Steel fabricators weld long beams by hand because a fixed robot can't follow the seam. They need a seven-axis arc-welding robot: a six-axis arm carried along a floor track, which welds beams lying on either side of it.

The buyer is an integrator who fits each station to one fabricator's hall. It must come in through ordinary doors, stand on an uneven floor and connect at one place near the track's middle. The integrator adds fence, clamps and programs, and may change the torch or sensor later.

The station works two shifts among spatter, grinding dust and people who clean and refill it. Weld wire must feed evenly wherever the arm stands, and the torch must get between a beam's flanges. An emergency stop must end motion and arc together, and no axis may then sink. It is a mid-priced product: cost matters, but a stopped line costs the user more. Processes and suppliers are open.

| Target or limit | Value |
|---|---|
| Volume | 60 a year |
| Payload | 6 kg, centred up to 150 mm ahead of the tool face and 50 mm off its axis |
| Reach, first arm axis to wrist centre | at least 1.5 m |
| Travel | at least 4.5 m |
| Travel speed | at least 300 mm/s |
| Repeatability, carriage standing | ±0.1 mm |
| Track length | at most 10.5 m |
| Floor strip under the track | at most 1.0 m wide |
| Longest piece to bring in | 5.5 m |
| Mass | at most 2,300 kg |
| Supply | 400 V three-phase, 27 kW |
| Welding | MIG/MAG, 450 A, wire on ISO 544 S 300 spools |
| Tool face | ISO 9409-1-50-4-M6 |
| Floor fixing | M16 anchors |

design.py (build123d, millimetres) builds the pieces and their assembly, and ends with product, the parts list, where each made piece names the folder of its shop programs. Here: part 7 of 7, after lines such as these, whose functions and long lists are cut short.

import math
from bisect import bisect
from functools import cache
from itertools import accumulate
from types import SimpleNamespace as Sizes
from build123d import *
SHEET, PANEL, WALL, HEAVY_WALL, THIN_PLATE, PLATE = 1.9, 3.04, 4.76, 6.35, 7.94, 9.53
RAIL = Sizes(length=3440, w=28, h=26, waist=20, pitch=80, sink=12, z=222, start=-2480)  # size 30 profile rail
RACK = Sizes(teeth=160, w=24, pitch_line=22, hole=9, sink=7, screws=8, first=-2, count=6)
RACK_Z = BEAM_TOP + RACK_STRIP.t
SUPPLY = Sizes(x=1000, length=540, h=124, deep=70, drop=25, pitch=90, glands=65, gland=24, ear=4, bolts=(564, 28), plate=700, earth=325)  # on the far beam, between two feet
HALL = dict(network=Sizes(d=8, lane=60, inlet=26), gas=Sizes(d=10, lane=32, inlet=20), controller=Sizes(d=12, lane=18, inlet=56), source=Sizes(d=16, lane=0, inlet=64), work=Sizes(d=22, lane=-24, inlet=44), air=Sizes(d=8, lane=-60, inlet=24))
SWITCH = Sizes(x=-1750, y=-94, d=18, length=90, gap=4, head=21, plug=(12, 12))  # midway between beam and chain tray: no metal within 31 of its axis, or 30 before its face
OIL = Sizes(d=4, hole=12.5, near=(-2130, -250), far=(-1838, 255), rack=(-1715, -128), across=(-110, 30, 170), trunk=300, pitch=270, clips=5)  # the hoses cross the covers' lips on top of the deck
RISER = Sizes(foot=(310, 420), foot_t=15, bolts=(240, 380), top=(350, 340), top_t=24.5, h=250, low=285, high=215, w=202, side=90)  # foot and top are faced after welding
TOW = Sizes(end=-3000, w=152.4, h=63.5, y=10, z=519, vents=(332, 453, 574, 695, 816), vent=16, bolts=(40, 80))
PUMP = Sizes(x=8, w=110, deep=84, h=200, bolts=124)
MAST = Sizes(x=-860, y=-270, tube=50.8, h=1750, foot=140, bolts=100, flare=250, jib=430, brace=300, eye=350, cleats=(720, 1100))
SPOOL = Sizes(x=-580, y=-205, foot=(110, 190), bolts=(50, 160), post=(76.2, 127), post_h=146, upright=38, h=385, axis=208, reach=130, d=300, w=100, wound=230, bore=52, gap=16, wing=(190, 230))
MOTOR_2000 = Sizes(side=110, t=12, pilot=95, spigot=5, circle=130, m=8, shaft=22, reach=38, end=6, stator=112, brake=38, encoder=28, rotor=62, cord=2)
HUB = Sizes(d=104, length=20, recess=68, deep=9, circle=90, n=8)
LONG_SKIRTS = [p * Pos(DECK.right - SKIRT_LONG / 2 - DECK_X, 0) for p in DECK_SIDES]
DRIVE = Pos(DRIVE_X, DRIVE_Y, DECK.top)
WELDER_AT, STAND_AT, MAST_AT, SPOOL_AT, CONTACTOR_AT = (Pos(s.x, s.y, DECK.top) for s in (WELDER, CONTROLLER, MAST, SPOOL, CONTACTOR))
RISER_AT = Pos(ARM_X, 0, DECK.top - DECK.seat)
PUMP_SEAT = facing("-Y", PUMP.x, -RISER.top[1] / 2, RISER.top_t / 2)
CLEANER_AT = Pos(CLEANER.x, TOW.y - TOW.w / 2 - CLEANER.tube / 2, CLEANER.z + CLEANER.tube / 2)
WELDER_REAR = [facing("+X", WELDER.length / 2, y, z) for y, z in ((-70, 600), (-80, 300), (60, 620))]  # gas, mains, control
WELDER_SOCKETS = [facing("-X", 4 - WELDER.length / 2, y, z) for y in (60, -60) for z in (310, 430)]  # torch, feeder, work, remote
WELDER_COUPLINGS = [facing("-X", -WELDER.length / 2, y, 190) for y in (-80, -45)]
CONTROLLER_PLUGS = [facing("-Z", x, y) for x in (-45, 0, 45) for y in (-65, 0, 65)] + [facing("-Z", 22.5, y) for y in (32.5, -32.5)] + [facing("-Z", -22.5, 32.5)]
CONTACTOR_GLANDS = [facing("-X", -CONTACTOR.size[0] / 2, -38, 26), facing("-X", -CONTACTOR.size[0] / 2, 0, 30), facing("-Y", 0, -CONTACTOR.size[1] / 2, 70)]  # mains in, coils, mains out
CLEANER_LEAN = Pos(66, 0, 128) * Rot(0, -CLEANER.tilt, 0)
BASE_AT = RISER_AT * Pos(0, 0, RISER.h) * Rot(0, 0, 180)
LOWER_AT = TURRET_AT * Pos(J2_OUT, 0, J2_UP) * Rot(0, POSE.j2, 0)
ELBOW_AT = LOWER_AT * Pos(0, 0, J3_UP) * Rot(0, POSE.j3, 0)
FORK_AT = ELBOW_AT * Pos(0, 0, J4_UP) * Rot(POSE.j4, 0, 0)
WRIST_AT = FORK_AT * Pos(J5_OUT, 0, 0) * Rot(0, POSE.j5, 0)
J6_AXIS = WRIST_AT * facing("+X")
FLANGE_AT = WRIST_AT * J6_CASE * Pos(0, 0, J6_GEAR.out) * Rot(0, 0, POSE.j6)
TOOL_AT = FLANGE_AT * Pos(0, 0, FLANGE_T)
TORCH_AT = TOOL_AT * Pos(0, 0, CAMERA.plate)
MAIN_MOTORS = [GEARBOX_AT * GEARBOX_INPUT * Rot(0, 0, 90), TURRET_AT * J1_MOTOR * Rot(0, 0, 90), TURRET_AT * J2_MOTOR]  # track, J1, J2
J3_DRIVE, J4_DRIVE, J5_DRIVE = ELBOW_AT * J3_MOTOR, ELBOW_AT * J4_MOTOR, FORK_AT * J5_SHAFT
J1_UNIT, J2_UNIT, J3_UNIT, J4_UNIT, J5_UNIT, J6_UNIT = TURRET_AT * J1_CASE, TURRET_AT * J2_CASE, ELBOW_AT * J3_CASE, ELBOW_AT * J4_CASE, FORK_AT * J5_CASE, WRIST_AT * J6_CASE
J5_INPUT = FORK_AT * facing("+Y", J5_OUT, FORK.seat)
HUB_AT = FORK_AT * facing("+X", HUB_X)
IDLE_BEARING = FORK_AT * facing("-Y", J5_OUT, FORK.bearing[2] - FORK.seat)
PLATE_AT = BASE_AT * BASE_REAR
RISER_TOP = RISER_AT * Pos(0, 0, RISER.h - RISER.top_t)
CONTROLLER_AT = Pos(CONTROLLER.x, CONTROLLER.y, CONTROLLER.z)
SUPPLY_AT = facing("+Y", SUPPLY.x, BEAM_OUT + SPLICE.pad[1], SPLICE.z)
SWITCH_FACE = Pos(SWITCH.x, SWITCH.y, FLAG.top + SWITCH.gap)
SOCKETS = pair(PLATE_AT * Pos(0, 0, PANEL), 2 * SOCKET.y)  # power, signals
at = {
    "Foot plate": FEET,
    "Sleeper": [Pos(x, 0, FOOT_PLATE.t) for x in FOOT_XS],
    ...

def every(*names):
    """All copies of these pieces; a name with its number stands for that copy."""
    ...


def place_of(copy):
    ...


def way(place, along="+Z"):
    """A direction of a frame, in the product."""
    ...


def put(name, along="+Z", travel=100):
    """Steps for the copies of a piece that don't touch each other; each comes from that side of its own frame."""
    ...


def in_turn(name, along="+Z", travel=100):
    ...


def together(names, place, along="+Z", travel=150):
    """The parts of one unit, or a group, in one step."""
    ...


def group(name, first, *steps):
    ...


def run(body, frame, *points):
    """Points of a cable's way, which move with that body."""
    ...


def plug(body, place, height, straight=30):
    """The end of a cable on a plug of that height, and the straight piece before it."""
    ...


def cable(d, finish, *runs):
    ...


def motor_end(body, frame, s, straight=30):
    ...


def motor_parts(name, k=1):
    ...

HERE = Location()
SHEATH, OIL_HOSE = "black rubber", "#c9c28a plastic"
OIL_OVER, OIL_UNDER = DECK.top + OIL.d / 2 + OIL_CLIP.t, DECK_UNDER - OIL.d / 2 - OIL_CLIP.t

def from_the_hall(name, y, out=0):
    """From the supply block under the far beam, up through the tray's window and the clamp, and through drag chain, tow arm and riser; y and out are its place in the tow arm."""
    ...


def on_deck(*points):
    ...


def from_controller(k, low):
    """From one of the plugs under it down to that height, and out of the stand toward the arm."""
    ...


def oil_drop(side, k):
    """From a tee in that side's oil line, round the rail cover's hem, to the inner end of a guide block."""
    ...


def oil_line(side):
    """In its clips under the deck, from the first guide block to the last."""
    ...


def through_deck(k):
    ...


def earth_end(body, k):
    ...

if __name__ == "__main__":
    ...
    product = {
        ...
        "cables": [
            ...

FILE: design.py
            *(cable(10, colour, plug("carriage", WELDER_AT * coupling, 16, 6)[::-1], run("carriage", Pos(0, y), (-1521, -8, 521), (-1521, -44, 458), (-1492, -49, 403), (-1494, 5, 364), (-1510, 80, 400), (-1510, 125, 540), (-1505, 130, 690)),
                    run("carriage", WELDER_AT * WELDER_SOCKETS[1], (0, 14, 45)))
              for coupling, colour, y in zip(WELDER_COUPLINGS, ("red plastic", "#1f6fd0 plastic"), (-340, -305))),
            # from the hall: mains to welding source and controller, work lead, gas, network and stop line, air for the torch cleaner
            cable(HALL["source"].d, SHEATH, from_the_hall("source", 8), on_deck((-1795, 65, 480), (-1715, 170, 410), (-1560, 215, 376), (-1300, 215, 372)), plug("carriage", CONTACTOR_AT * CONTACTOR_GLANDS[0], 14)),
            cable(16, SHEATH, plug("carriage", CONTACTOR_AT * CONTACTOR_GLANDS[2], 14)[::-1], on_deck((-965, 10, 400), (-955, -180, 392), (-976, -340, 388), (-964, -402, 450), (-881, -391, 552), (-906, -349, 635)),
                  plug("carriage", WELDER_AT * WELDER_REAR[1], 14, 15)),
            cable(HALL["controller"].d, SHEATH, from_the_hall("controller", 24, -6), on_deck((-1810, 100, 490), (-1730, 200, 425), (-1590, 240, 400)), from_controller(8, 396)[::-1]),
            cable(HALL["work"].d, SHEATH, from_the_hall("work", -12), on_deck((-1800, -40, 525), (-1730, -200, 640), (-1610, -305, 760)), plug("carriage", WELDER_AT * WELDER_SOCKETS[3], 20, 25)),
            cable(HALL["gas"].d, "#d9cdb4 plastic", from_the_hall("gas", 21, 6), on_deck((-1802, 82, 485), (-1722, 186, 415), (-1560, 232, 374), (-1300, 232, 370), (-1080, 165, 370), (-935, 10, 380), (-915, -150, 520), (-955, -240, 640), (-928, -260, 750), (-921, -288, 842), (-910, -322, 922)),
                  plug("carriage", WELDER_AT * WELDER_REAR[0], 14, 15)),
            cable(HALL["network"].d, "grey plastic", from_the_hall("network", 28, 7), on_deck((-1812, 112, 505), (-1735, 212, 442), (-1590, 232, 418)), from_controller(9, 416)[::-1]),
            cable(HALL["air"].d, "#1f6fd0 plastic", from_the_hall("air", -28)[:-4], on_deck((-2740, -6, 529)), run("carriage", at["Tow arm grommet"][0], (-10, 0, -28), (0, 0, -2), (-8, 0, 26)), on_deck((-2719, -117, 536)),
                  run("carriage", CLEANER_AT * CLEANER_LEAN, (44, -25, -150), (26, -26, -110))),
            # from the controller: weld contactor, arm, track motor, limit switch, lubricator, torch cleaner, welding source
            cable(6, SHEATH, plug("carriage", CONTROLLER_AT * CONTROLLER_PLUGS[11], 16, 200)[::-1], on_deck((-1238, 165, 540), (-1190, 225, 410)), plug("carriage", CONTACTOR_AT * CONTACTOR_GLANDS[1], 14, 60)),
            cable(18, SHEATH, from_controller(0, 480), on_deck((-1490, 57, 506), (-1512, 57, 574), (-1511, 37, 649), (-1550, -7, 705), (-1632, -52, 694)), plug("carriage", SOCKETS[1], 44, 25)),
            cable(18, SHEATH, from_controller(1, 480), on_deck((-1528, 147, 544), (-1580, 136, 653), (-1645, 77, 682)), plug("carriage", SOCKETS[0], 44, 25)),
            cable(12, SHEATH, from_controller(3, 400), on_deck((-1535, 42, 402), (-1590, 35, 440), (-1607, 42, 520), (-1607, 36, 584)), motor_end("carriage", MAIN_MOTORS[0], MOTOR_2000, 15)),
            cable(5, SHEATH, from_controller(5, 372), on_deck((-1600, 172, 368), (-1705, 120, 375), (-1742, 10, 395), (-1749, -62, 408)), plug("carriage", SWITCH_FACE, SWITCH.length + 24, 18), run("carriage", SWITCH_FACE, (0, 0, SWITCH.length))),
            cable(8, SHEATH, from_controller(6, 372), on_deck((-1485, 0, 372), (-1490, -120, 366), (-1485, -248, 423), (-1510, -304, 435), (-1567, -319, 397), (-1646, -304, 455), (-1700, -285, 600), (-1780, -235, 610), (-1880, -215, 570)),
                  run("carriage", RISER_TOP * PUMP_SEAT, (80, -20, 42), (PUMP.w / 2 - 3, -20, 42))),
            cable(8, SHEATH, from_controller(4, 374), on_deck((-1540, 150, 380), (-1690, 135, 440), (-1810, 15, 505), (-1900, -30, TOW.z), (-2150, -30, TOW.z), (-2475, -14, 527)),
                  run("carriage", at["Tow arm grommet"][1], (7, 0, -29), (0, 0, -2), (-8, 0, 26)), on_deck((-2605, -114, 535), (-2705, -105, 550)), run("carriage", CLEANER_AT * CLEANER_LEAN, (52, -6, -95), (52, -6, -70))),
            cable(10, "#d9cdb4 plastic", plug("carriage", CONTROLLER_AT * CONTROLLER_PLUGS[7], 16, 30)[::-1], on_deck((-1135, 90, 850), (-1005, 10, 860), (-936, -91, 890), (-909, -159, 931), (-929, -193, 963)), plug("carriage", WELDER_AT * WELDER_REAR[2], 14, 15)),
            # oil, from the pump through the deck to the near guide blocks, and over the deck to the far ones and to a drip on the rack
            cable(OIL.d, OIL_HOSE, run("carriage", RISER_TOP * PUMP_SEAT, (3 - PUMP.w / 2, -60, 42), (-80, -66, 42)), on_deck((-2122, -232, 460), (-2130, -249, 380)), through_deck(0),
                  on_deck((-2125, -254, 312), (-2105, -266, 306), (-2030, -290, 315), (-1945, -OIL.trunk, 319))),
            cable(OIL.d, OIL_HOSE, run("carriage", RISER_TOP * PUMP_SEAT, (PUMP.w / 2 - 3, -60, 42), (80, -66, 42)), on_deck((-1872, -232, 450), (-1842, -222, 378)),
                  run("carriage", Pos(OIL.far[0], 0, OIL_OVER), (0, -180, 3), *((0, y, 0) for y in (-140, *OIL.across, 195)), (0, 214, 9), (0, 237, 19), (0, 251, 12)), through_deck(1), on_deck((-1836, 261, 311), (-1823, 278, 306), (-1790, OIL.trunk - 2, 319))),
            *(cable(OIL.d, OIL_HOSE, hose) for side in (-1, 1) for hose in (oil_line(side), oil_drop(side, 0))),
            cable(OIL.d, OIL_HOSE, on_deck((OIL.far[0] + 2, -160, OIL_OVER + 2), (-1790, -145, 357), (-1755, -135, 364), (-1732, -130, 371), (-1719, -128, 364)), through_deck(2), on_deck((*OIL.rack, RACK_Z + RACK.w + 6))),
            # earth leads
            cable(7, "#7fb23a plastic", run("frame", SUPPLY_AT, (SUPPLY.length / 2, 72, 20), (SUPPLY.length / 2 + 22, 72, 18), (SUPPLY.earth - 10, 63, 12)), earth_end("frame", 0)),
            cable(7, "#7fb23a plastic", plug("carriage", CONTROLLER_AT * CONTROLLER_PLUGS[10], 16, 200)[::-1], on_deck((-1215, 150, 520), (-1330, 205, 385), (-1405, 215, 364), (-1440, 240, 358)), earth_end("carriage", 1)),
            cable(7, "#7fb23a plastic", earth_end("carriage", 2)[::-1], on_deck((-1759, -96, 779), (-1752, -148, 702), (-1775, -170, 595), (-1835, -205, 495), (-1880, -215, 400)), run("carriage", RISER_AT, (RISER.bolts[0] / 2, -RISER.bolts[1] / 2, RISER.foot_t + 12))),
            cable(9, "#7fb23a plastic", run("carriage", at["Base bolt"][3], (0, 0, 16), (-30, 45, 20)), on_deck((-2098, -235, 530), (-2065, -262, 415), (-1985, -285, 360), (-1900, -245, 378)), run("carriage", RISER_AT, (RISER.bolts[0] / 2, -RISER.bolts[1] / 2, RISER.foot_t + 12))),
            cable(12, "#7fb23a plastic", run("carriage", MAST_AT, (MAST.bolts / 2 + 6, MAST.bolts / 2 + 6, PLATE + 6)), on_deck((-766, -174, 365), (-705, -131, 377), (-674, -70, 448), (-686, 2, 446), (-722, 8, 378), (-740, -51, 361), (-712, -112, 380), (-662, -127, 372)),
                  run("carriage", SPOOL_AT, (-SPOOL.bolts[0] / 2 - 6, SPOOL.bolts[1] / 2, HEAVY_WALL + 7))),
        ],
        "order": [
            # bed; each section is welded, sent out to be milled in line on a gantry mill, and painted; the two are levelled on their screws, spliced and dowelled, and rails and rack are pushed against their shoulders
            {"put": every("Foot plate")}, *put("Sleeper"), *in_turn("Beam"), *put("Cross tie", travel=250), *in_turn("Rail strip"), *in_turn("Rack strip"), *put("Stop shoulder"), *put("Switch flag"), *put("Cover support"), *put("Chain tray", travel=150), *put("Glide bar"),
            *put("Splice pad"), *put("Supply plate"), *put("End plate"), *put("End hood", travel=260), *put("Splice plate"), *put("Splice bolt"), *put("Splice dowel"), *put("Levelling nut"), *put("Levelling screw"), *put("Foot cover", "+Y", 250), *put("Foot cover screw"),
            *in_turn("Guide rail"), *put("Rail screw"), *in_turn("Rack"), *put("Rack screw"),
            *({"put": [copy], "from": [-1, 0, 0], "travel": round(place_of(copy).position.X - RAIL.start) + 100} for copy in sorted(every("Guide block"), key=lambda copy: -place_of(copy).position.X)),
            *put("End stop"), *put("End stop screw"), *put("Buffer", travel=90), *put("Buffer nut", travel=60), *put("Block bracket", "+Y"), *put("Block screw"), *put("Rail cover", travel=130), *put("Cover screw"),
            *put("Supply block"), *put("Supply screw, thread lock"), *put("Earth washer-1"), *put("Earth lug-1"), *put("Earth screw, thread lock-1"), *put("Tray grommet", travel=40), *put("Line clamp"), *put("Line clamp screw, thread lock"), *put("Tray nut", travel=40),
            # carriage
            *group("deck", ["Deck"], put("Deck rib", "-Z"), put("Rib screw"), put(every("Mount dowel")[:2]), put("Pinion guard", "-Z"), put("Guard screw, thread lock"), put("Deck grommet", travel=30), put("Oil clip", travel=30), put("Oil clip screw, thread lock"), put("Earth washer-2"), put("Earth lug-2"), put("Earth screw, thread lock-2")), *together(["@deck"], HERE), *put("Deck screw"),
            *put("Short skirt", "-Y"),
            *(step for k in (1, 2) for step in group(f"skirt {k}", [f"Long skirt-{k}"], put(every("Hatch nut")[4 * k - 4:4 * k], travel=20), put(f"Skirt hatch-{k}"), put(every("Hatch screw, thread lock")[4 * k - 4:4 * k])) + together([f"@skirt {k}"], LONG_SKIRTS[k - 1], "-Y")),
            *put("Skirt screw, thread lock"), *put("Drive plate"), *put("Drive plate screw"),
            *group("gearbox", ["Gearbox housing", "Gearbox output shaft"], put("Pinion key", travel=20), put("Track pinion"), put("Pinion screw, thread lock")), *together(["@gearbox"], DRIVE), *put("Gearbox screw"),
            *(step for k, gear in enumerate(("Gearbox sun gear", "J1 pinion", "J2 input gear"), 1)
              for step in group(f"main motor {k}", motor_parts("Main motor", k), put(f"Main motor key-{k}", travel=20), put(gear), put(f"Main motor hub screw, thread lock-{k}"))),
            *together(["@main motor 1"], DRIVE), *put(every("Main motor screw")[:4], travel=200),
            *group("drive hood", ["Drive hood"], put("Drive side-1", "-Z"), put("Drive side-2"), put("Sleeve holder"), put("Sleeve holder screw", travel=130), put("Sleeve holder nut", travel=40)), *together(["@drive hood"], DRIVE, travel=330), *put("Drive hood screw, thread lock"),
            *group("limit switch", ["Limit switch"], put("Switch tube")), *together(["@limit switch"], HERE), *put("Switch tube nut"),
            *group("riser", ["Riser foot"], put("Riser side", "+Y", 250), put("Riser face-1", "-Z"), put("Riser face-2", "-Z"), put("Riser top"), put("Tow arm", "-X"), put("Cleaner mount"), put(every("Mount dowel")[2:])), *together(["@riser"], RISER_AT), *put("Riser screw"),
            # the chain is laid in as one length and rolled into its loop
            {"put": every("Drag chain lower run", "Drag chain upper run"), "in_place": "threaded"}, *put("Tow screw, thread lock"), *put("Chain clamp"), *put("Chain bolt, thread lock"), *put("Chain nut", travel=40),
            *put("Cleaner stand"), *put("Cleaner screw, thread lock"), *({"put": [copy], "path": [[0, 0, -15], [side * 60, 0, 0]]} for copy, side in zip(every("Cleaner nut"), (-1, 1))),
            *together(["Torch cleaner"], CLEANER_AT * CLEANER_LEAN, "+Z", 400), *put("Swivel screw"),
            *together(["Wire cutter"], CLEANER_AT * CLEANER_LEAN, "-X", 60), *put("Cutter screw", travel=130), *put("Tow arm grommet", travel=12),
            *together(["Oil pump", "Oil tank"], RISER_TOP * PUMP_SEAT), *put("Pump screw, thread lock"),
            *group("stand", ["Stand plate-1"], put("Stand leg"), put("Stand plate-2")), *together(["@stand"], STAND_AT), *put("Stand screw, thread lock"),
            *together(["Water cooler", "Welding source", "Welder bezel"], WELDER_AT), *put("Welder screw"), *put("Weld contactor"), *put("Contactor screw, thread lock"), *together(["Controller", "Emergency stop button"], CONTROLLER_AT), *put("Controller screw, thread lock"),
            *group("mast", ["Mast foot"], put("Mast"), put("Mast gusset", "+X"), put("Jib", "+Y"), put("Jib brace", "+X"), put("Mast cap"), put("Cleat nut"), put("Jib nut", travel=30)), *together(["@mast"], MAST_AT), *put("Mast screw, thread lock"), *put("Cleat bolt, thread lock"), *put("Conduit balancer", travel=40),
            *group("spool holder", ["Spool foot"], put("Spool upright", "+Y"), put("Spool cheek", "+Y"), put("Spool shelf")), *together(["@spool holder"], SPOOL_AT), *put("Spool foot screw, thread lock"),
            *put("Spindle"), *put("Spindle screw"), *put("Brake lining", travel=120), *put("Spool hub", travel=120), *put("Spool washer"), *put("Brake spring"), *put("Spring washer"), *put("Spool screw, thread lock"),
            *put("Wire spool", travel=200), *put("Hub nut"), *put("Wire straightener"), *put("Straightener screw"),
            # base, J1 and J2
            *(step for j, more in (("J1", ["J1 centre gear", "Gear bearing inner ring", "Gear bearing outer ring"]), ("J2", []), ("J3", []))
              for step in group(f"{j} reducer", [f"{j} reducer case", f"{j} reducer output", *more], put(f"{j} seal ring", "-Z", 80))),
            *group("turret", ["Turret"], put(every("Grease plug")[:4], travel=250), put("J1 shaft seal"), together(["@J1 reducer"], J1_UNIT), put("J1 case screw"), put(every("Main stop sleeve")[1:]), put(every("Main stop post")[1:]),
                   put("Harness plate"), put("Harness plate screw, thread lock"), put("Harness bush", travel=30)),
            *group("connectors", ["Connector plate"], put("Power socket"), put("Signal socket"), put("Socket nut"), put("Earth washer-3"), put("Earth lug-3"), put("Earth screw, thread lock-3"), put("Board standoff"), put("Battery board"), put("Board screw")),
            *group("base", ["Base"], put("Harness clamp", "-Z", 120), put("Main stop sleeve-1"), put("Main stop post-1"), together(["@turret"], BASE_AT), put("J1 output screw"), together(["@connectors"], PLATE_AT), put("Connector plate screw, thread lock"), put("Rating plate", travel=20)), *together(["@base"], BASE_AT),
            *({"put": [copy], "path": [[0, 0, 47], [2 * v for v in (place_of(copy).position - BASE_AT.position)][:2] + [0]]} for copy in every("Base bolt")),
            *put("Main motor seal ring", "-Z", 250), *together(["@main motor 2"], BASE_AT, travel=350), *put(every("Main motor screw")[4:8], travel=200),
            *together(["@J2 reducer"], J2_UNIT), *put("J2 case screw"), *together(["@main motor 3"], J2_UNIT, "-Z", 200), *put(every("Main motor screw")[8:], travel=200),
            *group("lower arm", ["Lower arm"], put("Output seal ring"), put("Stop sleeve"), put("Stop post")), *together(["@lower arm"], LOWER_AT, "-Y"),
            *put("J2 output screw"), *put("Shoulder cap post"), *put("Shoulder cap"), *put("Hub cap screw, thread lock-1"), *put("Core plug"), *put("Arm grommet", travel=40),

            *group("J3 motor", motor_parts("J3 motor"), put("J3 motor key", travel=20), put("J3 input gear"), put("J3 motor hub screw, thread lock")),
            *group("J4 reducer", ["J4 reducer case", "J4 reducer output", "J4 wave generator"], put("J4 pulley", "-Z"), put("J4 pulley screw, thread lock")),
            *group("J4 drive", motor_parts("J4 motor"), put("J4 motor key", travel=20), put("J4 motor pulley"), put("J4 motor hub screw, thread lock"), put("J4 plate"), put("J4 motor screw")),
            *group("J4 cover", ["J4 cover"], put("J4 liner"), put("J4 mouth ring", travel=30)),
            *group("elbow", ["Elbow"], together(["@J3 reducer"], J3_UNIT), put("J3 case screw"), put("J3 motor seal ring", "-Z"), together(["@J3 motor"], J3_UNIT, "-Z"), put("J3 motor screw", travel=150), put(every("Grease plug")[4:], travel=150),
                   together(["@J4 reducer"], J4_UNIT), put("J4 case screw"), together(["@J4 drive"], J4_UNIT, "-Z"), [{"put": ["J4 belt-1"], "in_place": "wound"}], put("J4 plate screw"), together(["@J4 cover"], J4_UNIT, "-Z"), put("J4 cover screw")),
            *together(["@elbow"], ELBOW_AT, "+Y"), *put("J3 output screw"), *put("Elbow cap post"), *put("Elbow cap"), *put("Hub cap screw, thread lock-2"),
            *group("forearm hub", ["Forearm hub"], put("J4 liner bush")), *put("Output dowel-1"), *together(["@forearm hub"], HUB_AT), *put("J4 output screw"), *put("Forearm tube"), *put(every("Forearm screw")[:HUB.n], travel=30),
            # fork, J5 and J6
            *group("J5 drive", motor_parts("J5 motor"), put("J5 plate"), put("J5 motor screw"), put("J5 key-1", travel=20), put("J5 pulley-1"), put("J5 pulley screw, thread lock-1")),
            *group("J6 reducer", ["J6 reducer case", "J6 reducer output", "J6 wave generator"], put("Rotor shaft", "-Z"), put("Rotor shaft screw"), put("J6 motor rotor", "-Z"), put("J6 key", travel=10)),
            *group("wrist cap", ["Wrist cap"], put("J6 liner"), put("J6 mouth ring", travel=30)), *group("tool flange", ["Tool flange"], put("J6 liner bush"), put("Flange dowel")),
            *group("trunnion", ["Trunnion"], together(["Idle bearing outer ring", "Idle bearing inner ring"], IDLE_BEARING, "-Z", 40), put("Wrist earth lug"), put("Wrist earth screw, thread lock")),
            *group("fork", ["Fork"], put("Cable guide", "-X", 220), together(["J5 reducer case", "J5 reducer output", "J5 wave generator"], J5_INPUT), put("J5 case screw"),
                   [{"put": ["Wrist body-1"], "path": [[-2.5 * v for v in way(FORK_AT, "+Y")], [150 * v for v in way(WRIST_AT, "+X")]]}], put("J5 output screw", travel=160),
                   together(["@trunnion"], IDLE_BEARING), put("Trunnion screw"), put("Bearing retainer"), put("Retainer screw"), put("Trunnion grommet"), put("J6 plug"), put("J6 plug screw, thread lock"),
                   put("J5 key-2", travel=10), put("J5 pulley-2"), put("J5 pulley screw, thread lock-2"), together(["@J5 drive"], J5_DRIVE), [{"put": ["J5 belt-1"], "in_place": "wound"}], put("J5 plate screw"),
                   put("J6 motor stator"), together(["@J6 reducer"], J6_AXIS), put("J6 case screw"), together(["J6 brake", "J6 brake disc"], J6_AXIS, "-Z", 70), put("Brake set screw, thread lock"),
                   together(["J6 encoder ring", "J6 encoder reader"], J6_AXIS, "-Z", 70), put("Ring screw, thread lock", travel=60), put("Reader screw", travel=60), together(["@wrist cap"], J6_AXIS, "-Z"), put("Wrist cap screw", travel=40),
                   put("Side cover"), put("Side cover screw"), put("Output dowel-2"), together(["@tool flange"], FLANGE_AT), put("J6 output screw")),
            *together(["@fork"], FORK_AT, "+X", 200), *put(every("Forearm screw")[HUB.n:], travel=30),
            # welding equipment
            *put("Hose ring", travel=40), *put("Harness holder", travel=40), *put("Feeder bracket", "+Y"), *put("Feeder bracket screw, thread lock"), *put("Retractor arm", "+Y"), *put("Retractor arm screw, thread lock"),
            *put("Hose retractor"), *put("Retractor screw, thread lock"), *put("Wire feeder", "+Y", travel=200), *put("Feeder screw, thread lock"),
            *group("camera", ["Camera bracket"], put("Camera insulator"), put("Seam camera", "+Y"), put("Camera bush", travel=20), put("Camera screw", travel=40),
                   put("Camera hose clip", travel=30), put("Hose clip screw, thread lock"), put("Current hose bush", travel=20)), *together(["@camera"], TOOL_AT), *put("Shock sensor"), *put("Shock sensor screw"),
            *together(["Torch neck", "Torch nut", "Gas nozzle"], TORCH_AT),
        ],
        "show": [
            {"move": {"J1": 15, "J2": 40, "J3": -12, "J4": 40, "J5": 15, "J6": -45}, "seconds": 1.4},
            {"move": {"track": 2700}, "seconds": 2.4, "steady": True},
            {"move": {"J2": 0, "J3": -25, "J5": -30}, "seconds": 0.8},
            {"move": {"track": 1200, "J1": -165, "J2": 35, "J3": -5, "J4": 70, "J5": 25, "J6": 90}, "seconds": 1.6},
            {"move": {"track": 0, "J1": 0, "J2": 0, "J3": 0, "J4": 0, "J5": 0, "J6": 0}, "seconds": 1.6},
        ],
        "stands": False,
        "mounted": every("Foot plate"),
        "spec": {"grams": 2000000, "volts": 400, "watts": 27000},
    }
